**Background**

Workshops that make straight bevel gears for gearboxes and power tools cut mixed batches of 20 to 500. They need a straight bevel gear generator: a machine that rolls a blank against its tooling and cuts the teeth from the solid. One operator loads it, and a setter changes it between jobs.

**Goals**

- Pitch diameter to 130 mm at 1:1 and 180 mm at 7:1; face to 30 mm; module 2 to 6; pressure angle 20°. Tooling and set-up may change with the job.
- A 24-tooth, module 2.5 steel gear, mating with 18 teeth, within two minutes, loading excluded. The machine stops itself after the last tooth.
- Tooth contact must stay off both ends of the face.
- Carry a cutting force of 2 kN.
- A jam must not break the gearing.
- Nobody can reach running gears or cutters.
- Works fitters can maintain it for decades without electronics specialists.

**Constraints**

- 60 machines a year, at a works cost under $220,000 each.
- Floor space 1.9 x 2.5 m over handles, doors shut. Mass without oil under 7.5 t, because it is lifted in one piece.
- Supply 480 V, three-phase, 60 Hz, fused at 16 A.
- Customers' arbors fit the No. 39 gear machine taper: mouth 99.22 mm, taper 1:19.69, depth 152.4 mm, through bore 61.9 mm.
- Neat cutting oil, which must not mix with the machine's own oil or reach the floor.
- The maker is a machine-tool builder. It has no machine for hypoid or spiral bevel gears, and only two fitters who can scrape slideways.

The designer's answer:

## What the gears ask for

A 1:1 gear of 130 mm has a cone distance of 65 / sin 45° = 92 mm. With a 30 mm face, the tool centre stands 77 mm from the apex. Ratios to 7:1 give pitch angles from 8° to 82°. Module 6 teeth are about 13.5 mm deep, so the work must withdraw further than that to index.

Two minutes for 24 teeth leaves 5 s a tooth. That figure chooses the cutting method.

## Two discs as one crown-gear tooth

| Choice | Option | Verdict |
|---|---|---|
| Cutting | Two planing tools | At 400 strokes a minute, 5 s gives 33 strokes. A 5.5 mm plunge at 0.2 mm takes 28, which leaves 5 for the roll. Too slow. |
| | Circular broach | Fast, but each gear form needs its own large cutter. Wrong for mixed batches. |
| | **Two interlocking disc cutters** | 24 blades at 118 rpm pass 47 times a second. Chosen. |
| Motion | Servo axes | Need electronics specialists. |
| | **Cam and change gears** | Fitters can repair them. Chosen. |
| Drive to the work | Under the bed | Lies where chips and oil fall. |
| | **Overhead shaft with a sliding gear** | Stays clear of both. Chosen. |

The cutters are 230 mm across. Over a 30 mm face their rim departs from a straight line by 115 − √(115² − 15²) = 0.98 mm, so no stroke along the tooth is needed; the root is slightly curved. The blades are dished 3°, which takes 0.98 x tan 3° = 0.05 mm more off each tooth end and should keep contact inboard. Spindles tilted 23°, less the 3° dish, cut the 20° flank.

## A cradle that lets the drives through

Both cutter heads ride on a cradle that rolls ±40°. Each has three hand settings: tooth angle ±4°, cone distance 0 to 108 mm, and offset −1 to 12 mm. Jointed telescopic shafts follow them.

The drive windows reach about 300 mm from the cradle's axis, so the front bearing must lie outside them: bore 670 mm. It stands 372 mm from the rear bearing, and the cut overhangs it by 335 mm. A radial 2 kN at the cut loads it with 2 x (372 + 335) / 372 = 3.8 kN.

## One cam turn, one tooth

One 350 mm cam carries both tracks, so feed and roll cannot lose step. The motor's 1750 rpm passes 9:75, 72:18 and 1:60, which gives 14 rpm, or 4.29 s a tooth.

The feed track lifts 20 mm: a quick 13 mm, a 5.2 mm plunge at about 0.17 mm a blade that starts before the approach ends, then 1.8 mm where the roll reverses. That last step leaves 1.8 x tan 20° = 0.655 mm a flank for the finishing roll. Lost motion between cradle and work is estimated at 0.32°, or 0.50 mm at 90 mm radius, so the finishing roll should still clean the flank. A brake on the work spindle should hold the gears on one flank. Its 1.96 kN at 114 mm radius drags with about 67 N m at a friction of 0.3; whether the finishing cut stays below that has to be tested.

A Geneva wheel indexes while the work is withdrawn. Its quarter turn becomes a half turn through a differential. Index gears of 1.25 and the final 15:1 pair make that 180 x 1.25 / 15 = 15°, one tooth of 24.

A brass pin in the worm drive has two 2.5 mm necks at 12.5 mm radius. They should part at about 28 N m, before the cam's drive is hurt. The cutters' drive has only the motor's breaker.

## A work head that swings, slides and stays in step

Moving the work is easier than moving the loaded cradle, so the work side feeds. The swinging base turns from 5° to 87° about the machine centre, for root angles of 85° down to 3°, and the nose stands 38.1 to 228.6 mm from it. A 921 mm hexagon on the overhead shaft lets its mitre gear follow.

The slide cylinder, 50/30 mm at 35 bar, pulls the work in with π/4 x (50² − 30²) x 3.5 = 4.4 kN. That holds even if the whole 2 kN pushes back. The chuck piston pulls π/4 x (140² − 30²) x 1.0 = 14.7 kN at 10 bar. Over the 167 mm² of the expander's M16 x 1.5 thread that is 88 N/mm², so the expander is hardened 42CrMo4. Each gear loads and unloads it: ±44 N/mm², against about 46 that an M16 thread bears endlessly. That is too close, so the chuck pressure must come down or the thread grow.

## Iron, oil and making sixty a year

The ribbed bed holds two sumps, 140 l of cutting oil and 90 l of machine oil. Windows between them start 245 mm up, above the oil. Kerbs round the working area catch what the guards shed.

The cost aim settles the gear train: most shafts are 25 mm, in 6205 bearings, with 8 mm cross pins or keys. One set of tools and gauges serves them.

| Pieces | Material | Process and what it asks |
|---|---|---|
| Bed, housings, cradle, bases, work head, cutter heads | Cast iron GJL-300 | Full-mould casting, which saves core boxes at this volume; openings let sand in and out. Stress relieved, then machined |
| Head cover, motor riser, index door, lubricator | Cast iron GJL-300 | Sand cast; drafted walls, about 3 mm stock on machined faces |
| Guards, sheet doors, most covers, cabinet | Steel S235, mostly 3 mm | Laser cut; bent where needed, mostly to a 3 mm inside radius |
| Bevel gears and face wheels | 16MnCr5 | Teeth milled on five axes, case hardened, bores ground |
| Change gears | C45 | Hobbed, broached, hardened, bores ground |
| Plain shafts | C45 | Turned, seats ground |
| Cam | 16MnCr5 | Tracks milled, case hardened, bore ground |
| Worm wheel | Bronze CuSn12 | Throat and teeth milled on five axes |
| Cutters | High-speed steel M2 | Blades milled, hardened, bore ground |

Face wheels of 225, 135 and 75 teeth with 9-tooth pinions give the large reductions without a hypoid machine. The bed's ways are hardened and ground; scraping is kept for the bases, the work head's feet and the gib. Whether two fitters can scrape those for 60 machines a year has to be worked out.

Bought in are the motors, pumps, slide cylinder, bearings, seals, jointed shafts, valves other than the lever valve, and switchgear.

## Building round the cradle

1. Fit out the bed and set the cradle housing on it.
2. Build the cradle aside with its heads and drives. Lower it into the housing, which is split at the cradle's axis, and close the cap.
3. Add the roll gearing, tower, speed case, drive housing and motor.
4. Add the sliding base, swinging base and work head, then the overhead drive.
5. Fit the cabinet, covers, speed and feed gears, doors and guards. Align the three axes, then cut a test pair.

## Check against the brief

| Target | Verdict |
|---|---|
| Diameters, ratios | Met by the settings: cone distance 108 mm against 77; root angles of 3° to 85° against pitch angles of 8° to 82°, less about 2° at the root |
| Face 30 mm | To be tested; 0.98 mm root curve |
| Module 2 to 6 | To be tested. Withdrawal is 20 mm against 13.5. The fitted blades have 0.7 mm points, enough for the mid-face root at module 2.5; coarser teeth need wider points |
| 20° pressure angle | Met: 23° − 3° |
| 24 teeth in two minutes | Met by gearing: 103 s, about 107 s with the slide's travel. Cutter life at 85 m/min is to be tested |
| Stops after last tooth | Met: preset counter |
| Contact off the ends | To be tested; 0.05 mm relief on a 30 mm face, less on shorter ones |
| 2 kN cutting force | To be tested; slide pull is 4.4 kN |
| Jam protection | **Missed in part**: the shear pin guards the cam's drive, not the cutters'. A torque limiter in the motor's coupling must release both; its setting has to be worked out, and both guards tested |
| No reach to gears or cutters | **Gears missed in part**: covers, with interlocks on the gear doors, which need locks too, until the gears have run down; but a hand fits past the overhead arm where it enters the housing, and the overhead shaft turns in a beam that is open below. The hood that the cutters need must take in the whole arm, and so close off both. **Cutters missed**: the front guard ends at 876 mm and the cut is at 1040 mm. An interlocked hood with a window must enclose the working area, drain inside the kerbs and stay locked until the cutters stand; its room round the work head has to be worked out |
| Fitters' maintenance | Met: cam, gears and contactors; the tooth counter is a bought unit, replaced whole |
| Floor 1.9 x 2.5 m | To be checked with the hood. Without it, about 1.65 x 2.20 m, with the work head at its furthest right; the hoses behind it then hang out to about 1.8 m, which leaves the hood 0.1 m |
| Under 7.5 t | Met: 6.58 t, which leaves the hood 0.92 t, or 39 m² of 3 mm sheet |
| 16 A supply | Met: 9.5 A |
| No. 39 taper | Met: the given sizes |
| Oils apart, none on the floor | **Missed in part**: the sumps are separate, but the slideways' oil runs off into the cutting oil; splash to be tested. The ways must be fed with filtered cutting oil instead, which has to be tested too |
| $220,000 | Not costed, which must be done before release; common shafts and foam patterns serve it |

Three weak spots remain:

- No stop keeps the work head off the cutter heads. One that is set for each job has to be worked out. Until then the arbor's length must do it, so each new job is inched through one roll first. Start inches only with the slide withdrawn, so a switch must let it inch with the slide in.
- The fitted gears suit the 24-tooth gear of a 24:18 pair and roll the full ±40°, more than it needs. Its mate needs other index gears, and other jobs need their own index, ratio and roll gears.
- Deep teeth meet the quick approach, at up to about 1.5 mm a blade. Swapping the feed pair brings that to 0.1 mm, but takes 69 s a tooth.

## Still open

The model that follows has none of these changes yet:

- Holding up its release: the hood, the gear doors' locks, the torque limiter, the ways' oil feed, the work head's stop and the expander's thread or pressure. The costing holds it up too.
- Can follow, before the first job is set up: the inching switch.

design.py (build123d, millimetres) builds the pieces and their assembly, and ends with product, the parts list, where each made piece names the folder of its shop programs. Its other words: bodies: what moves as one, the first standing still; joins: how the copies of a body hold; joints: a tree, each at 0 in the pose drawn; stops: copies that meet at the end of a range; loops: pins that close a linkage; couples: gears, screws, belts and cables; followers: pushed along until they touch; cables: drawn only; order: each copy with the way it comes from, and how far; show: about six seconds of the product at work; pushed: stays until it is moved on; yearly: how many are made in a year; spec: the ratings, loads, sizes and flows of such a product; drives: what moves each axis; tools: tool points with their payload; harnesses: wires and cables with their ends, holds and runs, cut to length; fills: oil, gas, sand, potting or vacuum in a vessel, not drawn. Part 1 of 9:

FILE: design.py
"""Straight bevel gear generator with two interlocking disc cutters."""
import functools
import math
from contextlib import contextmanager

from build123d import *


# Bed, guards and housings. Their pieces share one datum: the floor, at the middle of the bed's front edge.
HALF, LENGTH, BED_TOP = 690, 2153, 508
BED_WALL, DECK, RIB, CROSS_RIBS, LIFTING_BARS = 32, 32, 28, (480, 930, 1380, 1740), (560, 1560)
WAYS, WAY_WIDTH, WAY_TOP, WAY_LIP, WAY_ENDS = (-400, 280), 100, 548, 20, (150, 1230)
CHIP_DOOR, SILL, LINE_WAY, OIL_DRAIN = (995, 1305), 210, ((-575, -440), (1412, 1512)), (-100, 1560)
SHEET, GUARD_HALF, GUARD_TOP, GUARD_LIP, GUARD_KNEE, GUARD_REAR_TOP = 3, 703, 876, 30, 985, 1032
KERB, KERB_TOP, GUARD_FOOT, LEDGE_EDGE = 26, BED_TOP + 15, BED_TOP - 2, HALF - 32  # the guards shed the cutting oil inside a kerb
FLAP_FROM, FLAP_TO, FLAP_FOOT = 260, 900, 765
FACE, ARCH_BACK, HOUSING_BACK, HOUSING_RIGHT = 1370, 1560, 1750, 260
ARCH_TOP, ARCH_SIDE, LEDGE, SEAM_X, SEAM_Z = 1660, 1566, 1385, 440, 1404
TOWER_LEFT, STEP_LEFT, STEP_TOP, SHELF, WALL = 48, -212, 1270, 930, 20
FEED_DOOR, SPEED_DOOR, ROLL_DOOR = ((252, 606), (965, 1320)), ((-183, 208), (968, 1228)), ((1585, 1995), (675, 1335))
CABINET_X, CABINET_Y, CABINET_Z, CABINET_DOOR, DOOR_SEAL = -866, (1617, 2145), (180, 932), 22, 3
VALVE_AT, LEVER_POSE, LEVER_SWING = (-HALF, 1440, 720), 155, (-20, 70)
LEVER_DETENTS, DETENT_AT, KEEPER_ANGLE = (-20, 0, 45, 70), (32, 243), 67.5  # dechuck; chuck and withdraw; slide neutral; advance
VALVE_STAGES = {"slide": (16, 112.5, 45), "chuck": (30, 67.5, -10)}  # height, angle of the pressure port, and the lever angle at which it changes over

# Cradle and cutters
AXIS_X, AXIS_Z, CRADLE_FACE, BOSS_R, BOSS_BLEND, CRADLE_R, PLATE_R = -100, 1040, 1300, 457, 20, 428, 390
CRADLE_POSE, CRADLE_ROLL = -8.5, 40
ROLLS = (CRADLE_POSE - CRADLE_ROLL, CRADLE_POSE + CRADLE_ROLL)
PLATE_TOP, CONE_TOP, FLANGE_TOP, WEDGE, TOOTH_ANGLE = 32, 85, 112, 8.5, 4
CLAMP_R, CLAMP_ANGLES, POST_AT, TURNBUCKLE_Z = 364, (17.5, 79, 101, 162.5), (308, 70), 84
CONE_SET, CONE_MOST, CONE_SLOT_Y, CONE_BOLT_X, OFFSETS = 30, 108, 316, 80, (-1, 12)
HEAD_STUDS = [(x, y) for x in (-190, 190) for y in (97, 255)]
CONE_KEY_Y, HEAD_KEYS, DRIVE_WINDOW, GAUGE_Y = 90, [(x, 170) for x in (-147.5, 147.5)], (187, 271), 169
CONE_NUT, CONE_SCREW_Z, OFFSET_SCREW_AT, SETTING_PITCH = (185, 231), 48, (172, 332, 99), 1.5
CUTTER_R, BLADES, TILT, DISH, POINT, MACHINE_PLANE = 115, 24, 23, 3, 1, 270
HOOK, SIDE_RAKE = 5, 12
BULL_TEETH, COUNTER_TEETH, CENTRE_TEETH, TRANSFER_TEETH, IDLER_TEETH, TRANSFER_X = 66, 17, 64, 38, 25, 45
COUNTER_OFF, COUNTER_APEX, COUNTER_CUPS = 1.5 * (BULL_TEETH + COUNTER_TEETH), 140, (42, 119.5)
GEAR_FLOOR, COVER_BOSS, HEAD_PORT_Z = 200, 262, 185  # along the cutter spindle

# Work side. Its pieces have their datum on the floor under the machine centre.
STROKE, FEED_LIFT, SWING_POSE, SWINGS = 140, 20, 39, (5, 87)
CENTRE_Y = CRADLE_FACE - MACHINE_PLANE - STROKE - FEED_LIFT
NOSE, NOSES, WORK_NOSE = 63.5, (38.1, 228.6), 180
TAPER_D, TAPER_DEPTH, TAPER, SPINDLE_BORE = 99.22, 152.4, 19.69, 61.9  # No. 39 gear machine taper, 39/64 inch a foot
RAIL_TOP, RAILS, SWING_TOP, HEAD_SLOTS, STOP_R = 700, (232, 570), 755, (-345, 115), 400
HEAD_X, HEAD_Y, HEAD_TOP, GEAR_WALL = (-376, 168), (-520, -116), 1300, -275
INDEX_DOOR, TAIL, TAIL_TOP = ((-513, -160), (812, 1208)), -612, 1265
SCREW_X, SCREW_Z, SCREW_PITCH, LUG = -40, 760, 2.5, (-500, -460)
SWIVEL, PIVOT, ARM_Z = (-58, -360), (305, 1740), 1511
BEAM_FROM, BEAM_TO, BEAM_WIDTH, BEAM_Z, BEAM_WALL = 516, 1620, 137, (1445, 1589), 8
LUBRICATOR, BRAKE_AT, DRUM_R = (-293, -572), (98, -566), 114
JOURNAL, UNION_GROOVES, UNION_SEALS, PISTON_SEAL, ROD_SEAL, TAIL_ROD_SEAL, DRUM_SEAL = 50, (654, 667), (647.5, 660.5, 673.5), 610.5, 595, 624, 615

# Drive train
MOTOR_Y, MOTOR_Z, MOTOR_SHOULDER, MOTOR_HEIGHT, MOTOR_RPM = 1965, 1130, -380, 132, 1750
MOTOR_FEET = (89, 229)  # IEC 132S: holes 216 x 140, 89 behind the shaft's shoulder
SPEED_X, FEED_X, CHANGE_CENTRES, CHANGE_Y, CHANGE_X = -40, 266, 135, 2088, 600
LAY_AT, LAY_GEARS, LAY_KEYS = (68, 1049), (46, 66), {"lay shaft": 25, "centre shaft": 498.5}
CAM_AT, DIFFERENTIAL_AT, PINION_AT, LEVER_AT, BAR_AT = (1905, 1019), (1740, 1207), (1672, 990), (1795, 810), (451, 600)
FRAME_WALLS, FRAME_TOP = ((360, 385), (562, 587)), 1390
SEGMENT_ARM, SEGMENT_TEETH, SEGMENT_PINION, SEGMENT_SPAN, TRACK_R, CAM_R, CAM_WIDTH = 163, 288, 16, (-12, 17), 109, 175, 46
FEED_ROLLER, ROLL_ROLLER, INDEX_ROLLER, FEED_TRACK, ROLL_TRACK = 26, 40, 24, 13, 23.5  # diameters, and depths of the tracks
APPROACH, PLUNGE, SET_IN, WITHDRAW = (4, 38, 17), (10, 74, 8), (112, 132, 10), (234, 270, 18)  # cam angles: from, to, easing
ROLL_DOWN, ROLL_UP, ROLL_BACK = (60, 122, 31), (122, 240, 34), (262, 355, 40)
PLUNGE_LIFT, FINISH_STOCK = 5.2, 1.8  # the part of the lift that is made at cutting feed, and the depth that the roughing roll leaves: 0.65 a flank, more than the train's lost motion
KEY_PLAY, KEY_GRIP, KEYWAY_DEPTH, KEYWAY_CORNER = 0.03, 0.02, 3.3, 0.5  # a hub's keyway is H9, a shaft's P9
SEAT_52 = 51.99  # housing bore of the ball bearings, K7: a light fit, for which their C3 clearance has room
SEAT_62, SEAT_80, SEAT_150, SEAT_180 = 61.98, 79.97, 149.97, 179.97  # N7
HOB_TIP = 0.25  # radius, in modules; the fillet that it leaves is larger on a small gear
CRADLE_TEETH, WORK_TEETH, FEED_TEETH, PINION_TEETH, WORM_TEETH, MITRE_TEETH, MITRE_BACK = 225, 135, 75, 9, 60, 20, 48
SPEED_BEVELS, SPEED_GEARS, FEED_GEARS, ROLL_GEARS, RATIO_GEARS, INDEX_GEARS = (16, 48), (36, 54), (72, 18), (87, 25), (36, 54, 45, 50), (40, 40, 50, 40)
INDEX_DRIVER, INDEX_DRIVEN = (SWIVEL[1], 1100), (-380, 1000)
PIN_HOLE, WORM_FACE, WORM_BUSH, WORM_BEARING = 7.98, CHANGE_Y - 24, CAM_AT[0] - 34, 138.4
STUB, END_FLOAT = 12, 0.05  # a change gear's nut seats on its shaft's shoulder, which stands this much proud of the gear, so it can't load the bearings
CLIPS = {"Idler shaft": (334.8, 406), "Transfer shaft": (334.8, 406), "Centre shaft": (523,), "Lay shaft": (-1.2,), "Roll shaft": (-1.2,), "Ratio shaft": (50.8,), "Cradle pinion": (342.8,),
         "Tower shaft": (48.8, 252), "Swivel shaft": (108.8, 292), "Index shaft": (90.8,), "Work pinion": (148.8,), "Cam shaft": (-1.75, 213), "Index carrier": (-148,), "Worm": (219.1,),
         "Cross shaft": (434.8, 451)}  # where circlips sit

X, Y, Z = Vector(1, 0, 0), Vector(0, 1, 0), Vector(0, 0, 1)
CUT, KEEP = Mode.SUBTRACT, Mode.INTERSECT
CAST_STOCK = 3  # on the machined faces of the small castings
STANDING = (Align.CENTER, Align.CENTER, Align.MIN)
IRON, MILD, C45, CASE, BRONZE = "cast iron GJL-300", "mild steel S235", "steel C45", "case-hardening steel 16MnCr5", "bronze CuSn12"
GREY, STEEL, DARK, BLUE = "#b4b5ac paint", "steel", "blackened steel", "#2f78ad paint"


def sin(angle):
    return math.sin(math.radians(angle))


def cos(angle):
    return math.cos(math.radians(angle))


def polar(r, angle, about=(0, 0)):
    return about[0] + r * cos(angle), about[1] + r * sin(angle)


def heading(a, b):
    return math.degrees(math.atan2(b[1] - a[1], b[0] - a[0]))


def reach(a, from_a, b, from_b, side):
    """The point at these distances from a and b, left (1) or right (-1) of the line between them."""
    d = math.dist(a, b)
    return polar(from_a, heading(a, b) + side * math.degrees(math.acos((from_a ** 2 + d * d - from_b ** 2) / (2 * from_a * d))), a)


def at(origin, axis=Z, across=None):
    """A place whose z runs along axis."""
    axis = Vector(axis).normalized()
    across = Vector(across) if across is not None else Y if abs(axis.X) > 0.9 else X
    return Location(Plane(origin, across - axis * across.dot(axis), axis))


def spot(place, x=0, y=0, z=0):
    """A point that is given in the frame of a place."""
    return (place * Pos(x, y, z)).position


def way(place, direction=Z):
    """A direction that is given in the frame of a place."""
    return spot(place, *direction) - place.position


def up(place, z, flip=False):
    """The place moved along its own z."""
    return place * Pos(0, 0, z) * Rot(180 * flip, 0, 0)


def circle_of(place, r, count, start=0):
    return [place * Pos(*polar(r, start + 360 * k / count)) for k in range(count)]


# Places of the modules
CRADLE = at((AXIS_X, CRADLE_FACE, AXIS_Z), -Y) * Rot(0, 0, CRADLE_POSE)
SLIDE = Pos(AXIS_X, CENTRE_Y, 0)
HEAD = SLIDE * Rot(0, 0, SWING_POSE)
ARM = Pos(*PIVOT, ARM_Z) * Rot(0, 0, heading(PIVOT, tuple(spot(HEAD, *SWIVEL))))
ARM_REACH = (spot(HEAD, *SWIVEL, ARM_Z) - ARM.position).length
WORK_AXIS = at((0, 0, AXIS_Z), -Y)
CUTTER_AXIS = at((0, POINT / 2 + CUTTER_R * sin(TILT), MACHINE_PLANE - CUTTER_R * cos(TILT)), (0, cos(TILT), sin(TILT)))
COUNTER_AXIS = CUTTER_AXIS * Pos(0, COUNTER_OFF, COUNTER_APEX)
INPUT_AXIS = at(COUNTER_AXIS.position, -Z)
TRANSFERS = {"upper": (TRANSFER_X, math.sqrt((1.5 * (CENTRE_TEETH + TRANSFER_TEETH)) ** 2 - TRANSFER_X ** 2)), "lower": (TRANSFER_X, -156)}
IDLER_AT = reach((0, 0), 1.5 * (CENTRE_TEETH + IDLER_TEETH), TRANSFERS["lower"], 1.5 * (IDLER_TEETH + TRANSFER_TEETH), 1)
SEGMENT_AT = (CAM_AT[0] + SEGMENT_ARM, CAM_AT[1] - TRACK_R)
ROLL_AT = reach(SEGMENT_AT, 1.25 * (SEGMENT_TEETH + SEGMENT_PINION), PINION_AT, 1.5 * sum(ROLL_GEARS), 1)
RATIO_STUD = reach(PINION_AT, 1.5 * sum(RATIO_GEARS[:2]), DIFFERENTIAL_AT, 1.5 * sum(RATIO_GEARS[2:]), -1)
INDEX_STUD = reach(INDEX_DRIVER, sum(INDEX_GEARS[:2]), INDEX_DRIVEN, sum(INDEX_GEARS[2:]), 1)
ROLL_RATIO = SEGMENT_TEETH / SEGMENT_PINION * ROLL_GEARS[0] / ROLL_GEARS[1] * PINION_TEETH / CRADLE_TEETH
GENEVA, CRANK_ANGLE = math.dist(CAM_AT, DIFFERENTIAL_AT), 180
INDEX_MIDDLE = heading(CAM_AT, DIFFERENTIAL_AT) + CRANK_ANGLE
STUD_BLOCK, QUADRANT, PINION_CAP = [at((GEAR_WALL - 8, *p), -X, (0, 1, 1)) for p in (INDEX_STUD, INDEX_DRIVER, INDEX_DRIVEN)]
RATIO_ARM = at((FRAME_WALLS[1][1], *PINION_AT), X) * Rot(0, 0, heading(PINION_AT, RATIO_STUD))
RETAINERS = {"motor": at((-185, MOTOR_Y, MOTOR_Z), -X), "worm": at((FEED_X + CHANGE_CENTRES, WORM_FACE, MOTOR_Z), Y), "cradle pinion": at((HOUSING_RIGHT - 1, *PINION_AT), X)}
BORING_HOLES = [at((x, 1830, MOTOR_Z), -Y) for x in (SPEED_X, FEED_X)]
CONE_SCREWS = {s: at((s * 215, CONE_NUT[1], CONE_SCREW_Z), X * s, Z) for s in (-1, 1)}
OFFSET_SCREWS = {s: at((s * OFFSET_SCREW_AT[0], *OFFSET_SCREW_AT[1:]), Y, Z) for s in (-1, 1)}

# Screw seats: each is the face under the head, with z pointing out
ACCESS_SCREWS = [at((x, -SHEET, z), -Y) for x in (-594, -297, 0, 297, 594) for z in (194, 419)]
FRONT_SCREWS = [at((x, -2 * SHEET, z), -Y) for x in (-644, 644) for z in (542, 832)]
GUARD_FOOT_SCREWS = [at((s * (HALF - KERB / 2), y, KERB_TOP + SHEET)) for s in (-1, 1) for y in (120, 620, 1200)]
KERB_SCREWS = [at((x, 12.5, KERB_TOP - 7)) for x in range(-600, 601, 300)]
GUARD_REAR_SCREWS = [at((x, FACE - SHEET, z), -Y) for x in (-676, 676) for z in (708, 930)]
BED_COVER_SCREWS = [at((x, LENGTH + SHEET, z), Y) for x in (-6, 219) for z in (271, 441)]
CHIP_COVER_SCREWS = [at((-HALF - SHEET, y, z), -X) for y in (975, 1325) for z in (195, 425)]
SIDE_COVER_SCREWS = [at((x, FACE - SHEET, z), -Y) for x, z in ((334, 1392), (490, 1392), (642, 1392), (642, 1045), (642, 808), (642, 695), (490, 695), (334, 695))]
SUMP_COVER_SCREWS = [at((x, FACE - SHEET, z), -Y) for x in (-565, -475) for z in (570, 703)]
HOUSING_SCREWS = [at((x, y, BED_TOP + 30)) for x, y in ((-610, 1450), (-610, 1670), (180, 1450), (180, 1670), (600, 1465))]
CAP_SCREWS = [at((x, y, AXIS_Z + 30)) for x in (-570, 385) for y in (1440, 1495)]
DRIVE_HOUSING_SCREWS = [at((x, y, BED_TOP + 20)) for x, y in ((-645, 1800), (-645, 2080), (645, 1650), (645, 2060))]
REAR_SCREWS = [at((x, LENGTH, z), Y) for x, z in ((668, 1360), (89, 1360), (64, 1245), (-196, 1240), (-196, 932), (-425, 895), (-668, 895), (668, 997), (668, 803), (668, 578), (-668, 578))]
HOOD_SCREWS = [at((x, LENGTH, 1409), Y) for x in (92, 372, 652)]
HOOD_PAD, HOOD_PAD_X = ((1640, 1900), (1412, 1566)), TOWER_LEFT - 11
HOOD_COVER_SCREWS = [at((HOOD_PAD_X - SHEET, y, z), -X) for y in (1660, 1880) for z in (1432, 1546)]
BACK_COVER_SCREWS = [at((x, HOUSING_BACK + SHEET, z), Y) for x, z in ((-626, 1080), (-240, 1080), (-626, 1337), (-121, 1337))]
FRAME_SCREWS = [at((x, y, BED_TOP + 20)) for x in (410, 535) for y in (1655, 2070)]
PLATE_SCREWS = [at((FRAME_WALLS[1][1] - 5, y, z), X) for y, z in ((1720, 535), (1990, 535), (1620, 720), (1620, 900))]
CASE_SCREWS = [at((x, y, BED_TOP + 20)) for x in (-160, 300) for y in (1855, 2060)]
FLAP_CATCHES, CATCH_HOLES = [at((SHEET - GUARD_HALF, y, 835), X, Y * s) for y, s in ((FLAP_FROM, 1), (FLAP_TO, -1))], [Pos(-11, y, 9) for y in (-9, 9)]
PIVOT_SCREWS = [at((sum(wall) / 2, y, FRAME_TOP + 20)) for wall in FRAME_WALLS for y in (1705, 1775)]
MOTOR_SCREWS = [at((MOTOR_SHOULDER - x, MOTOR_Y + y, MOTOR_Z - MOTOR_HEIGHT + 16)) for x in MOTOR_FEET for y in (-108, 108)]
RISER_SCREWS = [at((MOTOR_SHOULDER - x, MOTOR_Y + y, SHELF + 20)) for x in (35, 245) for y in (-148, 148)]
COUPLING_GUARD_SCREWS = [at((x, MOTOR_Y - 165, SHELF + SHEET)) for x in (-355, -285)]
ROTATION_PLATE, ROTATION_SCREWS = at((-326, MOTOR_Y + 170, STEP_TOP - 39), Y), [Pos(x, 0, 1) for x in (-40, 40)]
CABINET_SCREWS = [at((-HALF - SHEET, y, z), -X) for y in (1665, 2100) for z in (230, 800)]
PANEL_SCREWS = [at((-HALF - SHEET, y, z), -X) for y in (1400, 1600) for z in (812, 1018)]
VALVE, VALVE_SCREWS = at(VALVE_AT, -X), circle_of(Pos(0, 0, 9), 40, 4)
LEGEND_SCREWS = [at((*polar(51, a), z), (*polar(1, a), 0)) for a in (226, 314) for z in (21, 47)]
HOUSING_DOWELS, CAP_DOWELS = [at((x, 1560, BED_TOP - 24)) for x in (-610, 180)], [at((x, 1467, AXIS_Z - 24)) for x in (-635, 412)]
FRAME_DOWELS, CASE_DOWELS = [[at((x, y, BED_TOP - 24)) for x, y in pair] for pair in (((500, 1660), (472, 2070)), ((-160, 1905), (300, 2010)))]
JACKS, JACK_POCKET, JACK_PAD = [at((s * (HALF - 42), y, 0), Z, X * s) for s in (-1, 1) for y in (115, 1190, LENGTH - 115)], (50, 150), (70, 12)
SUMP_GLASSES, SUMP_DRAINS = [[at((s * HALF, y, z), X * s) for s, z in zip((-1, 1), levels)] for y, levels in ((640, (SILL - 35, 90)), (780, (DECK + 12, DECK + 12)))]
PUMP_AT = at((-490, 1940, BED_TOP))
PUMP_SCREWS = circle_of(up(PUMP_AT, 10), 80, 4, 45)
ARCH_R = (HALF ** 2 + (ARCH_TOP - ARCH_SIDE) ** 2) / (2 * (ARCH_TOP - ARCH_SIDE))
ARCH = at((0, FACE, ARCH_TOP - ARCH_R), -Y)
LID_SCREWS = [ARCH * at((*polar(ARCH_R + SHEET, a), -z), (*polar(1, a), 0)) for a in (80.6, 89.5, 98.4) for z in (32, 158)]
BUTTONS = {"Selector switch": [(1556, 850)], "Cycle stop button": [(1438, 862)], "Pilot lamp": [(1438, 940)], "Push button": [(1500, 895), (1505, 955)], "Stop button": [(1565, 980)]}
RING_SCREWS = circle_of(at((0, 0, 17)), 409, 12)
CRADLE_COVER_SCREWS = circle_of(at((0, 0, -375), -Z), 266, 8, 22.5)
SCALE_SCREWS = [at((*polar(400, a), 35)) for a in (-9.5, 9.5)]
VERNIER_SCREWS = [at((*polar(378, a), 35)) for a in (-3, 3)]
SCALE_ANGLE = 34.5
HEAD_COVER_SCREWS = [Pos(x, y, 251) for x, y in (polar(113, 20), polar(113, 160), polar(113, 230), polar(113, 310), (-56, 135), (56, 135))]
COUNTER_CAP, COUNTER_CAP_SCREWS = Pos(0, COUNTER_OFF, COVER_BOSS), circle_of(Pos(0, 0, 3.5), 38.5, 4, 45)
HEAD_COVER_DOWELS = [Pos(x, 100, 228) for x in (-73, 73)]
GAUGES, POINTERS = [{s: at((s * 215, y, z), s * X, s * Y) for s in (-1, 1)} for y, z in ((GAUGE_Y, 48), (GAUGE_Y - 6, 98))]
GAUGE_SCREWS, CHANNEL_SCREWS, BRACKET_SCREWS = [Pos(x, 0, 3) for x in (-23, 23)], [Pos(x, y, 8) for x in (-8, 28) for y in (-19, 19)], [Pos(-55, y, 8) for y in (-13, 13)]
RETAINER_SCREWS, GENEVA_SCREWS, GENEVA_DOWELS = circle_of(Pos(0, 0, SHEET), 32.5, 4, 45), circle_of(at((0, 0, -56), -Z), 42, 4, 45), circle_of(Pos(0, 0, -60), 42, 2, 90)
PINION_CAP_SCREWS, PINION_FLANGE_SCREWS = circle_of(Pos(0, 0, 26), 39, 5), circle_of(Pos(0, 0, 6), 52, 5, 36)
PLATE_DOWELS, WHEEL_DOWELS = [at((FRAME_WALLS[1][0] - 25, y, z), X) for y, z in ((1900, 535), (1620, 810))], circle_of(at((0, 0, -320), -Z), 266, 2)
DRIVER_TAG, TAG_SCREWS, THUMB_SCREW = at((41, 20, 20), Z, Y), [Pos(x, 0, 1) for x in (-14, 14)], at((24, 0, 8.5), X)
KEEP_SCREWS = [at((x - AXIS_X, y, 516), -Z) for x in (-492, 372) for y in (-340, -160, 20)]
GIB, GIB_FACE, GIB_DIMPLES = 8, at((WAYS[1] + WAY_WIDTH / 2 + WAY_LIP + 0.03 - AXIS_X, -160, WAY_TOP - WAY_LIP / 2), X), (-150, -50, 50, 150)
GIB_SCREWS = [GIB_FACE * Pos(x, 0, 41.97) for x in GIB_DIMPLES]
SWING_BOLTS = [polar(RAILS[0], 180), polar(RAILS[1], 222)]
HEAD_BOLTS = [(HEAD_SLOTS[0], -80), (HEAD_SLOTS[0], -550), (HEAD_SLOTS[1], -550)]
ROOT_LEDGE, ROOT_R = 672, 629
ROOT_POINTER = at((-395, -math.sqrt(ROOT_R ** 2 - 398 ** 2), ROOT_LEDGE + 37), -X, -Y)
ROOT_ZERO = heading((0, 0), tuple(spot(ROOT_POINTER, z=3))) % 360
ROOT_SCALE_SCREWS = [at((*polar(638, ROOT_ZERO + a), ROOT_LEDGE + 3)) for a in (2, 31.5, 60.5, 90)]
DEPTH_POINTER = at((BAR_AT[0] - AXIS_X, 50, BAR_AT[1] + 63.5), Y, -X)
HEAD_MARK, HEAD_SCALE = at((160, -400, SWING_TOP + 11.3), X, Z), at((160, -400 - sum(NOSES) / 2 + NOSE, SWING_TOP - 9), X)
MARK_SCREWS, HEAD_SCALE_SCREWS = [Pos(x, 0, 4) for x in (-6, 6)], [Pos(x, -1, 3) for x in (-108, 108)]
THRUST_SCREWS = [at((SCREW_X + x, -748, SCREW_Z), -Y) for x in (-42, 42)]
NOSE_SCREWS = circle_of(up(WORK_AXIS, 92, True), 99, 6, 30)
ARBOR_SCREWS, ARBOR_JACKS = circle_of(at((0, 0, NOSE - 7.5), -Z), 56.5, 4, 45), circle_of(at((0, 0, NOSE - 14), -Z), 56.5, 2)
DRUM_SCREW, TAIL_PLUG = at((0, -DRUM_R, 581.5), -Y), WORK_AXIS * at((0, -169, 581.5), -Y)
TAIL_SCREWS = [WORK_AXIS * Pos(*polar(156, a), 540) for a in (40, 140, 190, 240, 300, 350)]  # clear of the oil pocket, the brake and the drain
TAIL_RING_SCREWS = circle_of(up(WORK_AXIS, 622), 137, 6)
TAIL_LID_SCREWS = [at((x, y, TAIL_TOP + 10)) for x, y in ((-130, -535), (-130, -598), (28, -532), (28, -601))]
POST_SCREWS = circle_of(at((*SWIVEL, HEAD_TOP + 20)), 74, 4, 45)
BEAM_SCREWS = [at((BEAM_FROM + x, y, BEAM_Z[1] - ARM_Z)) for x in (30, 110) for y in (-40, 40)]
BEAM_END_SCREWS = circle_of(at((BEAM_TO - 7, 0, 0), X), 34, 3, 90)
QUADRANT_BOLTS = [at((GEAR_WALL - 18, INDEX_DRIVER[0] + y, INDEX_DRIVER[1] + z), -X) for y, z in ((130, -62), (-62, -30))]
RATIO_CLAMPS = [(66, a) for a in (-41, 95)]
RATIO_SCREWS = [RATIO_ARM * Pos(*polar(*clamp), 7) for clamp in RATIO_CLAMPS]
NAME_SCREWS = [at((HEAD_X[0] - 23, y, z), -X) for y in (-432, -214) for z in (1053, 1173)]
CHART_SCREWS = [at((x, HEAD_Y[0] - 1, z), -Y) for x in (-262, -185) for z in (1167, 1246)]
LUBRICATOR_SCREWS = [at((LUBRICATOR[0] + x, HEAD_Y[0] - 10, 988), -Y) for x in (-40, 40)]
COOLANT_AT, SHELF_HOLE = (-640, 1310), (-335, 2095)
UNION_PORTS = ([at((x, -UNION_GROOVES[1], z), X * x) for x, z in ((-42, AXIS_Z), (-42, 1012), (42, 1012))]
               + [at((x, -UNION_GROOVES[x != 0], 988), -Z) for x in (-29, 0, 29)])
BRAKE, BRAKE_SCREWS = at((*BRAKE_AT, TAIL_TOP + 21)), circle_of(Pos(0, 0, 36.5), 34, 3, 60)
HEAD_SIDE_SCREWS = [at((HEAD_X[1] + SHEET, y, z), X) for y in (-436, -304) for z in (950, 1156)]
POT_SCREWS, POT_SIGHT = circle_of(at((*LUBRICATOR, 845), -Z), 31, 3, 90), at((*polar(53, 235, LUBRICATOR), 932), (*polar(1, 235), 0), Z)
WIPERS = [at((x - AXIS_X, y, WAY_TOP + 12), Y * s, -X * s) for x in WAYS for y, s in ((-600, -1), (50, 1))]
WIPER_SCREWS = [place * Pos(x, 0, 2.5) for place in WIPERS for x in (-30, 30)]
MANIFOLD = at((-254, -430, 1333), Z, (280, -135, 0))
QUILL_SCREWS = [at((s * 41, INPUT_AXIS.position.Y, CONE_TOP - 8), -Z) for s in (-1, 1)]

# Ports and fittings
HEAD_PORTS = [at((LUBRICATOR[0], HEAD_Y[0], 1270), -Y), at((-30, HEAD_Y[0], 845), -Y)]
LUBRICATOR_PORTS = [at((LUBRICATOR[0] + 50, LUBRICATOR[1], z), X) for z in (955, 866)]
LID_PORT, TAIL_PORT, SIGHT_GLASS = at((26, -565, TAIL_TOP + 21)), at((142, -585, 1232), X), at((-85, TAIL, 1210), -Y)
BRAKE_ELBOW, TAIL_ELBOW, LUBRICATOR_TEE = at((*BRAKE_AT, TAIL_TOP + 64), Z, (1, -1, 0)), TAIL_PORT * Rot(0, 0, 225), at((*LUBRICATOR, 1060), Z, (2, -1, 0))
CRADLE_OILER, FACE_PORTS = at((AXIS_X, 1325, AXIS_Z + BOSS_R)), [at((-262, FACE, 1540), -Y, (1, 0, 2)), at((-615, FACE, 758), -Y, (2, 0, -1))]
INDEX_MARK, SIDE_PLATE = at((AXIS_X - 444, CRADLE_FACE - 10, 1004), -Y), at((-HALF, 1455, 1452), -X)
HOSE_BLOCK = at((560, 160, BED_TOP))
BLOCK_LINES = ("pot feed", "dechuck", "pot return", "tail return", "chuck", "brake", "head feed", "head return")
BLOCK_PORTS, BLOCK_SCREWS = dict(zip(BLOCK_LINES, circle_of(up(HOSE_BLOCK, 24), 40, 8, 225)[::-1])), circle_of(up(HOSE_BLOCK, 15), 80, 4, 45)

# Oil circuits inside the bed and the housings
G_QUARTER, G_HALF, G_THREE_QUARTERS, G_ONE = 13.16, 20.96, 26.44, 33.25
PACK, PACK_WEBS, PRESSURE_BLOCK = Pos(0, 300, 304), (-260, 210), at((475, 300, 304), -Y)
PACK_SCREWS = [PACK * at((x, -8, z), -Y) for x in PACK_WEBS for z in (-65, 65)]
PACK_PORTS = {line: PACK * at((150, y, -20), X) for line, y in (("pressure", -40), ("lubrication", -85), ("return", -130))}
SUCTION, PRESSURE_SWITCH = PACK * at((70, -95, -65), -Z), PACK * at((15, -160, 45), -Y, -X)
BLOCK_INLET, BRAKE_OUTLET, REDUCER = at((-75, 0, 33), -X), at((75, 0, 14), X), Pos(19, 0, 62)
TANK_OUTLET, CHUCK_GAUGE = REDUCER * at((0, -30, -15.5), -Y), REDUCER * Pos(39, 0)
GAUGE_PORT, SLIDE_OUTLET, CHUCK_OUTLET = [at((x, 30, z), Y, -Z) for x, z in ((-48, 33), (-14, 33), (48, 14))]
PRESSURE_BLOCK_SCREWS = [Pos(x, -19, 44) for x in (-45, 45)]
DISTRIBUTORS, METERS = [at((480, 300, 240), -Y), *[at((x, HOUSING_BACK - 22, 700), -Y, -X) for x in (-540, -330)]], (-36, -18, 0, 18, 36)
DISTRIBUTOR_INLET, DISTRIBUTOR_SCREWS = at((-56, 0, 13), -X), [[place * Pos(x, 19, 8) for x in (-40, 40)] for place in DISTRIBUTORS]
WAY_OILERS = [at((x + inward, 760, BED_TOP - DECK), -Z) for x, inward in zip(WAYS, (38, -38))]
SLIDE_BULKHEADS = [at((x, FACE, z), -Y) for x, z in ((645, 655), (600, 610))]
RAM, RAM_PORTS = at((BAR_AT[0], 1330, BAR_AT[1]), -Y), [at((0, 34, 14), Y, Z), at((0, 34, 216), Y, X)]
DEPTHS, DEPTH_LUG, ROD_SHOULDER, ROD_PIN = (-3, 3), (410, 480), 387, 505  # the depth setting, and places along the ram
GEAR_OILERS, CASE_OUTLETS = [at((147.5, 1935, 1230)), at((FRAME_WALLS[0][0], 1925, 1260), -X)], [at((x, 1935, 1183), X * s) for x, s in ((135, -1), (160, 1))]
PINION_OILER, LAY_OILER = at((HOUSING_RIGHT, PINION_AT[0] + 4, 1070), X, (0, 1, -1)), at((90, HOUSING_BACK - 22, 1230), -Y, (1, 0, -1))
DRUM_OILER, NECK_OILER = at((TRANSFER_X, TRANSFERS["upper"][1] + 1.5 * TRANSFER_TEETH, -382), -Z, -X), at((46, 0, 45), Z, -Y)
VALVE_PORTS = {(stage, side): Rot(0, 0, angle + 90 * side) * Pos(31, 0) for stage, (_, angle, _) in VALVE_STAGES.items() for side in (-1, 0, 1)}
KEEPER = Rot(0, 0, KEEPER_ANGLE) * at((9.5, 0, 48), X)

# Switchgear and switches
GEAR_PLATE_X, ROWS, WIRE_LEVEL, LOOM_Z = -HALF - 16, {"terminals": 750, "contactors": 560, "breakers": 400}, 28, 660
COLUMNS = {"panel": 1685, "bed": 1748, "pack": 1800, "supply": 1868, "pump": 1930, "drive": 1995, "main": 2060, "control": 1712, "counter": 1737, "primary": 1755}
GLANDS = [at((GEAR_PLATE_X - WIRE_LEVEL, COLUMNS[name], CABINET_Z[1])) for name in ("main", "supply")]
ISOLATOR, CABLE_BUSHES = at((CABINET_X, COLUMNS["supply"], ROWS["terminals"]), -X), [at((-HALF - SHEET, y, 876), -X) for y in (1685, 1965)]


def on_plate(y, z, level=0):
    return at((GEAR_PLATE_X - level, y, z), -X, -Y)


RAILS_AT, TRANSFORMER, EARTH_STUD = [on_plate(1883, z) for z in ROWS.values()], on_plate((COLUMNS["control"] + COLUMNS["primary"]) / 2, 258), on_plate(2000, 480)
RAIL_HOLES, TRANSFORMER_HOLES = [Pos(x, 0, 1) for x in (-215, 0, 215)], [Pos(x, y, 2) for x in (-48, 48) for y in (-30, 30)]
RAIL_SCREWS, TRANSFORMER_SCREWS = [place * seat for place in RAILS_AT for seat in RAIL_HOLES], [TRANSFORMER * seat for seat in TRANSFORMER_HOLES]
DOOR_SWITCHES = {"speed door": at((110, LENGTH - SHEET - WALL, SPEED_DOOR[1][1] - 22), -Y), "feed door": at((540, LENGTH - SHEET - WALL, FEED_DOOR[1][1] - 22), -Y),
                 "roll door": at((HALF - WALL, 1900, ROLL_DOOR[1][0] + 22), -X, Y)}
DOOR_SWITCH_HOLES, BRACKET_HOLES = [Pos(x, 28, 8) for x in (-10, 10)], [at((x, 45 - SHEET, 52), -Y) for x in (-22, 22)]
DOOR_SWITCH_SCREWS = [place * seat for place in DOOR_SWITCHES.values() for seat in DOOR_SWITCH_HOLES]
SLIDE_SWITCHES = {name: at((WAYS[0] - 114, y, BED_TOP + 45), -X) for name, y in (("withdrawn", 525), ("advanced", 1040))}
SWITCH_BRACKET_SCREWS = [place * seat for place in SLIDE_SWITCHES.values() for seat in BRACKET_HOLES]
DECK_GLANDS = {name: at((x, y, BED_TOP)) for name, x, y in (("withdrawn", -632, 625), ("advanced", -632, 1140), ("flap", -632, 870), ("index door", -200, 80))}
# The Geneva crank passes this switch as the work ends its withdrawal, so the motor runs down during the index, with the cutters clear
COUNT_SWITCH = at((438, *polar(175, CRANK_ANGLE + WITHDRAW[1], CAM_AT)), -X)
FLAP_SWITCH, INDEX_SWITCH = at((SHEET + WALL - GUARD_HALF, 790, FLAP_FOOT + 17), X, -Y), at((HEAD_X[0] + 8, -400, 880), X, -Y)
INDEX_SWITCH_SCREWS, HEAD_GLAND = [up(INDEX_SWITCH * seat, -8, True) for seat in DOOR_SWITCH_HOLES], at((-315, HEAD_Y[0], 823), -Y)
FRAME_TIES = {f"frame {k}": at((FRAME_WALLS[0][0], CAM_AT[0], z), -X) for k, z in enumerate((850, 1090))}
BONDS = {"housing stud": at((-HALF, 2110, 890), -X, -Y), "cabinet stud": at((-775, CABINET_Y[1] - SHEET, 420), -Y, -Z), "door stud": at((CABINET_X + SHEET, 2090, 640), X, -Z)}
PLATE_STUDS = {name: on_plate(*p) for name, p in zip(BONDS, ((2032, 800), (2100, 310), (2100, 475)))}
PLATE_TIES = {**{f"loom {k}": on_plate(y, LOOM_Z) * Rot(0, 0, 90) for k, y in enumerate((1706, 1790, 1920, 2042))},
              "drop": on_plate(1678, 515), "trunk": on_plate(COLUMNS["supply"], 522), "feed": on_plate(COLUMNS["supply"], 358)}
HOUSING_TIES = {"wall": at((-610, HOUSING_BACK - 22, 770), -Y), "panel": at((24 - HALF, 1612, 960), X, Z)}
DECK_TIES = {"left": at((-350, 2100, BED_TOP), Z, Y), "middle": at((250, 2108, BED_TOP), Z, -Y)}
WALL_TIES = {name: at((x, LENGTH - SHEET - WALL, z), -Y, across) for name, x, z, across in (("shelf", -480, 890, -Z), ("low", 640, 620, -X), ("rising", 640, 925, -X),
                                                                                             ("high", 640, 1230, -X), ("top", 400, 1345, -Z))}
WEB_TIES = {"web": at((-500, CROSS_RIBS[0] - RIB / 2, 222), -Y, Z)}
HANGERS = [at((-595, y, BED_TOP - DECK), -Z) for y in (1260, 745)]


def tie_screws(ties):
    return [place * Pos(12, 0, 2) for place in ties.values()]


# Doors: where each hinge's pin lies (its moving leaf toward +x), how far it is folded when shut, and where each latch sits (its lever along +x)
LEAF_HALF, KNUCKLE, LEAF_HOLES = 175, 35, (-135, 0, 135)
HINGES = {"guard flap": (at((-GUARD_HALF - 3, (FLAP_FROM + FLAP_TO) / 2, FLAP_FOOT), -X, Z), 0),
          "feed door": (at((sum(FEED_DOOR[0]) / 2, LENGTH + 3, FEED_DOOR[1][0] - 1), Y, Z), 0),
          "speed door": (at((sum(SPEED_DOOR[0]) / 2, LENGTH + 3, SPEED_DOOR[1][0] - 1), Y, Z), 0),
          "roll door": (at((HALF + SHEET + 3, ROLL_DOOR[0][1] + 0.5, sum(ROLL_DOOR[1]) / 2), X, -Y), 0),
          "cabinet door": (at((CABINET_X + CABINET_DOOR, CABINET_Y[1] + 3, sum(CABINET_Z) / 2), Y, -X), 0),
          "index door": (at((HEAD_X[0] - 3, INDEX_DOOR[0][1] + 3, sum(INDEX_DOOR[1]) / 2), -X, -Y), 90)}
LATCHES = {"feed door": at((430, LENGTH, FEED_DOOR[1][1] - 26), Y, -Z), "speed door": at((13, LENGTH, SPEED_DOOR[1][1] - 26), Y, -Z),
           "roll door": at((HALF + SHEET, ROLL_DOOR[0][0] + 26, 1100), X, -Z), "cabinet door": at((CABINET_X, CABINET_Y[0] + 41, 600), -X, -Z),
           "index door": at((HEAD_X[0] - 19, -460, 1003), -X, -Z)}
STRIKER, STRIKER_SEAT = at((HEAD_X[0], -493, 1003), -X), (32.4, 4)
PADLOCKS = {name: at((x, LENGTH, door[1][1] - 2), Y, -X) for name, x, door in (("feed door", 490, FEED_DOOR), ("speed door", 144, SPEED_DOOR))}


def leaf_place(door, side):
    place, folded = HINGES[door]
    return place * Rot(0, -folded * (side > 0), 0)


def leaf_screws(door, side):
    return [leaf_place(door, side) * Pos(10 * side, y + 15 * side, -1.5) for y in LEAF_HOLES]


def head_port(side):
    return CUTTER_AXIS * at((side * 132, 0, HEAD_PORT_Z), side * X, Z)


def oil_way_plugs(side):
    """The mouths of the drilling that runs from a head's port along its barrel, and of the one that leads in between the nose bearing and its seal."""
    return [CUTTER_AXIS * Pos(side * 58, 0, GEAR_FLOOR), CUTTER_AXIS * at((side * 77, 0, 42), side * X)]


def oil_ways(side):
    """Seat, size and depth of the long drilling, the spot face and the cross drillings. All the oil passes the nose bearing first, whichever way up the head hangs"""
    along, inward = oil_way_plugs(side)
    return [(along, 6.75, GEAR_FLOOR - 38), (up(inward, 8), 10, 8), (head_port(side), 6, 74), (inward, 6.75, 18), (inward, 3, 39)]


# Features, used inside BuildPart

def block(xs, ys, zs, r=0, along=Axis.Z, mode=Mode.ADD):
    """A box between limits; r rounds the edges along one axis, or all of them if along is None."""
    box = Solid.make_box(*(abs(b - a) for a, b in (xs, ys, zs)), Plane((min(xs), min(ys), min(zs))))
    add(box.fillet(r, box.edges().filter_by(along) if along else box.edges()) if r else box, mode=mode)


def rod(places, d, z0, z1, mode=Mode.ADD):
    with Locations(*[up(p, min(z0, z1)) for p in (places if isinstance(places, list) else [places])]):
        Cylinder(d / 2, abs(z1 - z0), align=STANDING, mode=mode)


def bore(places, d, z0, z1):
    rod(places, d, z0, z1, CUT)


def holes(seats, d, depth):
    """Drilled from each seat, against its z."""
    bore(seats, d, -depth, 0)


def outline(points):
    """A sketch through corners (x, y) or (x, y, radius)."""
    with BuildSketch(mode=Mode.PRIVATE) as sketch:
        flat = [p[:2] for p in points]
        clockwise = sum(a[0] * b[1] - a[1] * b[0] for a, b in zip(flat, flat[1:] + flat[:1])) < 0
        Polygon(*(flat[::-1] if clockwise else flat), align=None)
        for p in points:
            if len(p) > 2:
                fillet(sketch.vertices().sort_by_distance((*p[:2], 0))[0], p[2])
    return sketch.face()


def prism(place, shape, z0, z1, mode=Mode.ADD, draft=0):
    face = outline(shape) if isinstance(shape, list) else shape
    extrude(up(place, z0) * face, z1 - z0, dir=way(place), taper=draft, mode=mode)


def oblong(xs, ys, r):
    return [(xs[0], ys[0], r), (xs[1], ys[0], r), (xs[1], ys[1], r), (xs[0], ys[1], r)]


def turned(profile, place=Location(), mode=Mode.ADD, arc=(0, 360)):
    """A profile of (radius, z) revolved about the place's z."""
    revolve(place * Rot(0, 0, arc[0]) * Rot(90, 0, 0) * outline(profile), Axis(place.position, way(place)), arc[1] - arc[0], mode=mode)


def ring(r0, r1, z0, z1, place=Location(), mode=Mode.ADD, arc=(0, 360)):
    turned([(r0, z0), (r1, z0), (r1, z1), (r0, z1)], place, mode, arc)


def seal_groove(d, z, inside=True, place=Location()):
    """For an O-ring of 2 mm cord, squeezed by a fifth."""
    ring(*((d / 2 - 1, d / 2 + 1.6) if inside else (d / 2 - 1.6, d / 2 + 1)), z - 1.35, z + 1.35, place, CUT)


def ports(seats, depth=15):
    holes(seats, G_QUARTER, depth)


def grease_way(seats, depth):
    holes(seats, 6, 10)
    holes(seats, 4, depth)


def retainer_holes(name):
    holes([RETAINERS[name] * seat for seat in RETAINER_SCREWS], 4, 16)


def bearing_seats(place, *heights):
    """For bearings 6205."""
    for z in heights:
        bore(place, SEAT_52, z, z + 15)


def hexagon(flats):
    return [polar(flats / 2 / cos(30), 60 * k) for k in range(6)]


def tee(middle, top, throat=18, room=30, high=13, lip=15):
    """The section of a T-slot."""
    half = [(throat / 2, top), (throat / 2, top - lip), (room / 2, top - lip), (room / 2, top - lip - high)]
    return [(middle + u, v) for u, v in half] + [(middle - u, v) for u, v in half[::-1]]


def curved_slot(r, width, first, last):
    with BuildSketch(mode=Mode.PRIVATE) as slot:
        SlotArc(Edge.make_three_point_arc(*(polar(r, a) for a in (first, (first + last) / 2, last))), width)
    return slot.face()


def ticks(places, length, width=0.5):
    with Locations(*places):
        Box(length, width, 0.6, mode=CUT)


def flange(a, b, out, toward, length, t=SHEET):
    """A square bend of inner radius t and its leg. a to b is the sheet's edge on the inside of the bend; length is measured outside."""
    a, b, out, toward = Vector(a), Vector(b), Vector(out).normalized(), Vector(toward)
    place = at(a, out.cross(toward), out)
    section = Wire([Edge.make_three_point_arc((0, -t), polar(2 * t, -45, (0, t)), (2 * t, t)), *Wire.make_polygon([(2 * t, t), (2 * t, length - t), (t, length - t), (t, t)], close=False).edges(),
                    Edge.make_three_point_arc((t, t), polar(t, -45, (0, t)), (0, 0)), Edge.make_line((0, 0), (0, -t))])
    extrude(place * Face(section), (b - a).length, dir=(b - a).normalized())

def pipe(points, d, wall, bend):
    with BuildLine(mode=Mode.PRIVATE) as path:
        FilletPolyline(*points, radius=bend)
    start = Plane(points[0], z_dir=Vector(points[1]) - Vector(points[0]))
    sweep(Face(Wire.make_circle(d / 2, start), [Wire.make_circle(d / 2 - wall, start)]), path.wire())


def pin_hole(z, d=PIN_HOLE):
    bore(at((0, 0, z), Y), d, -40, 40)


def keyway(z0, z1, d=25, width=8):
    """For a key to DIN 6885."""
    block((0, d / 2 + KEYWAY_DEPTH), [s * (width + KEY_PLAY) / 2 for s in (-1, 1)], (z0, z1), KEYWAY_CORNER, mode=CUT)


def key_outline(length, width=8):
    with BuildSketch(mode=Mode.PRIVATE) as slot:
        SlotOverall(length, width)
    return slot.face()


def key_seat(z, length=20, d=25, width=8):
    prism(at((0, 0, z), X, Z), key_outline(length, width - KEY_GRIP), d / 2 - (4 if width == 8 else 5), d / 2 + 1, CUT)


# Teeth: 20 degree involutes, with the first tooth on +x

def involute(angle):
    return math.tan(angle) - angle


def flank(module, teeth, shift=0, thin=0.06):
    """(radius, half angle of the tooth) where the root's fillet begins, and along the involute: one arc, or two on a small pinion."""
    pitch, blend = module * teeth / 2, module * (HOB_TIP + 5 * (1 - shift) ** 2 / teeth)
    base, root, tip = pitch * cos(20), pitch + (shift - 1.25) * module, pitch + (shift + 1) * module
    pressure = lambda r: math.acos(min(base / r, 1))
    half = lambda r: math.degrees((math.pi / 2 + 2 * shift * sin(20) / cos(20) - thin) / teeth + involute(math.radians(20)) - involute(pressure(r)))
    foot = root + blend * (1 - math.sin(pressure(root + blend)))
    run_out = blend * math.cos(pressure(root + blend))
    shares = (0, 0.45, 1) if teeth >= 20 else (0, 0.2, 0.42, 0.7, 1)
    return [(root, half(foot) + math.degrees(run_out / foot))] + [(r, half(r)) for r in (foot + share * (tip - foot) for share in shares)]


def tooth_edges(side, teeth, numbers):
    edges = []
    for k in numbers:
        rise, fall = ([polar(r, 360 * k / teeth + s * a) for r, a in side] for s in (-1, 1))
        for s, points in ((-1, rise), (1, fall)):
            edges += [Edge.make_tangent_arc(points[0], polar(1, 360 * k / teeth + s * (side[0][1] - 90)), points[1])]
            edges += [Edge.make_three_point_arc(*points[n:n + 3]) for n in range(1, len(side) - 1, 2)]
        edges += [Edge.make_three_point_arc(rise[-1], polar(side[-1][0], 360 * k / teeth), fall[-1]), Edge.make_line(fall[0], polar(side[0][0], 360 * (k + 1) / teeth - side[0][1]))]
    return edges


@functools.cache
def gear_outline(module, teeth, shift=0, thin=0.06):
    return Face(Wire(tooth_edges(flank(module, teeth, shift, thin), teeth, range(teeth))))


def bevel_teeth(module, teeth, cone, width, back, hub=40, thin=0.02):
    """A straight bevel gear with its apex at the origin and its hub's end at z = back."""
    r, length = module * teeth / 2, module * teeth / 2 / sin(cone)
    heel = lambda h: (r + h * cos(cone), length * cos(cone) - h * sin(cone))
    toe = lambda h: tuple(v * (1 - width / length) for v in heel(h))
    side = [(heel(v - r / cos(cone)), a / cos(cone)) for v, a in flank(module, teeth / cos(cone), 0, thin)]
    loft([Pos(0, 0, z) * Face(Wire(tooth_edges([(p[0] * z / p[1], a) for p, a in side], teeth, range(teeth)))) for z in (toe(2 * module)[1], heel(-3 * module)[1])], ruled=True)
    front, rear = toe(-1.6 * module), heel(-2.4 * module)
    turned([(0, front[1]), front, toe(1.3 * module), heel(1.3 * module), rear, (0, rear[1])], mode=KEEP)
    rod(Location(), hub, rear[1], back)


def face_teeth(module, teeth, offset, inner, outer):
    """Cuts the spaces of a face wheel for a pinion that lies along x at y = offset, z = 0."""
    base, sections = module * PINION_TEETH / 2 * cos(20), []
    for x in (inner, (inner + outer) / 2, outer):
        rolling = x * PINION_TEETH / teeth
        pressure = math.acos(base / rolling)
        half = rolling * ((math.pi / 2 + 0.8 * sin(20) / cos(20)) / PINION_TEETH + involute(math.radians(20)) - involute(pressure)) + 0.03 * module
        sections.append(Wire.make_polygon([(x, offset + s * max(half - (d * module - rolling) * math.tan(pressure), 0.1), -d * module) for s, d in ((-1, 3.9), (1, 3.9), (1, 6.1), (-1, 6.1))]))
    space, first = Solid.make_loft(sections), 180 / teeth - heading((0, 0), (module * teeth / 2, offset))
    add([Rot(0, 0, first + 360 * k / teeth) * space for k in range(teeth)], mode=CUT)


def pinion_teeth(module, z0, z1):
    prism(Location(), gear_outline(module, PINION_TEETH, 0.4), z0, z1)


# The cam's laws, by its angle from the dwell in which the machine is set up

def ramp(angle, first, last, ease):
    """From 0 to 1 at an even rate, with parabolic ends."""
    run = lambda a: max(a, 0) ** 2 / (2 * ease)
    return (run(angle - first) - run(angle - first - ease) - run(angle - last + ease) + run(angle - last)) / (last - first - ease)


def harmonic(angle, first, last, ease):
    """From 0 to 1 at an even rate, with harmonic ends: the acceleration dies away as the speed builds up, which keeps the torque on the cam low."""
    run = lambda a: 2 * ease / math.pi * (1 - cos(90 * min(max(a, 0), ease) / ease)) + max(a - ease, 0)
    half = (last - first) / 2
    share = run(min(angle - first, last - angle)) / (2 * run(half))
    return share if angle < first + half else 1 - share


def roll_law(angle):
    """The segment's swing: down to the start of the roll, up through the generating roll, and back."""
    angle %= 360
    return (ROLLS[1] * harmonic(angle, *ROLL_DOWN) - 2 * CRADLE_ROLL * harmonic(angle, *ROLL_UP) - ROLLS[0] * harmonic(angle, *ROLL_BACK)) / ROLL_RATIO


def feed_law(angle):
    """The feed lever's swing: a quick approach, a slow plunge to roughing depth, and the set-in to full depth where the roll reverses, so that the up roll alone finishes both flanks."""
    moves = (FEED_LIFT - PLUNGE_LIFT - FINISH_STOCK, APPROACH), (PLUNGE_LIFT, PLUNGE), (FINISH_STOCK, SET_IN), (-FEED_LIFT, WITHDRAW)
    return math.degrees(math.asin(sum(lift * ramp(angle % 360, *span) for lift, span in moves) / (LEVER_AT[1] - BAR_AT[1])))


def index_law(angle):
    """The Geneva wheel's quarter turn."""
    crank = min(max(angle - INDEX_MIDDLE, -45), 45)
    return -45 - heading((cos(crank), 0), (math.sqrt(2), sin(crank)))


def cam_track(roller_at, d):
    """The groove for a roller that stands at roller_at(angle) when the cam has turned by that angle."""
    def centre(angle):
        return Vector(polar(math.dist(CAM_AT, roller_at(angle)), heading(CAM_AT, roller_at(angle)) - angle))
    walls = [Wire([Edge.make_spline([centre(a) + (centre(a + 0.1) - centre(a - 0.1)).normalized().cross(Z) * s * (d / 2 + 0.05) for a in range(0, 360, 2)], periodic=True)]) for s in (-1, 1)]
    return Face(walls[0], [walls[1]])


PIECES = {}


def made(name, material, finish, **more):
    """Lists a piece that the shop makes."""
    def listed(make):
        PIECES[name] = {"folder": make.__name__[5:], "material": material, "finish": finish, **more}
        return make
    return listed


def bought(name, what, finish=None, grams=None, material=MILD, **more):
    """Lists a piece that the shop buys."""
    def listed(make):
        PIECES[name] = {"bought": what, **({"finish": finish} if finish else {}), **({"grams": grams, "material": material} if grams else {}), **more}
        return make
    return listed


def thread(male, d, pitch, z0, z1, place=Location()):
    return {"male": male, "d": d, "pitch": pitch, "from": list(spot(place, z=z0)), "to": list(spot(place, z=z1))}


O, FRONT, SIDE = Location(), at((0, 0, 0), -Y), at((0, 0, 0), X)  # sketch planes: x y, x z and y z


# ---- Bed, housings, guards and doors


def holds_coolant(column, row):
    """The bays form two sumps: cutting oil under the work and down the left side, machine oil in the rest."""
    return row > 0 and column < (2 if row < 3 else 1)
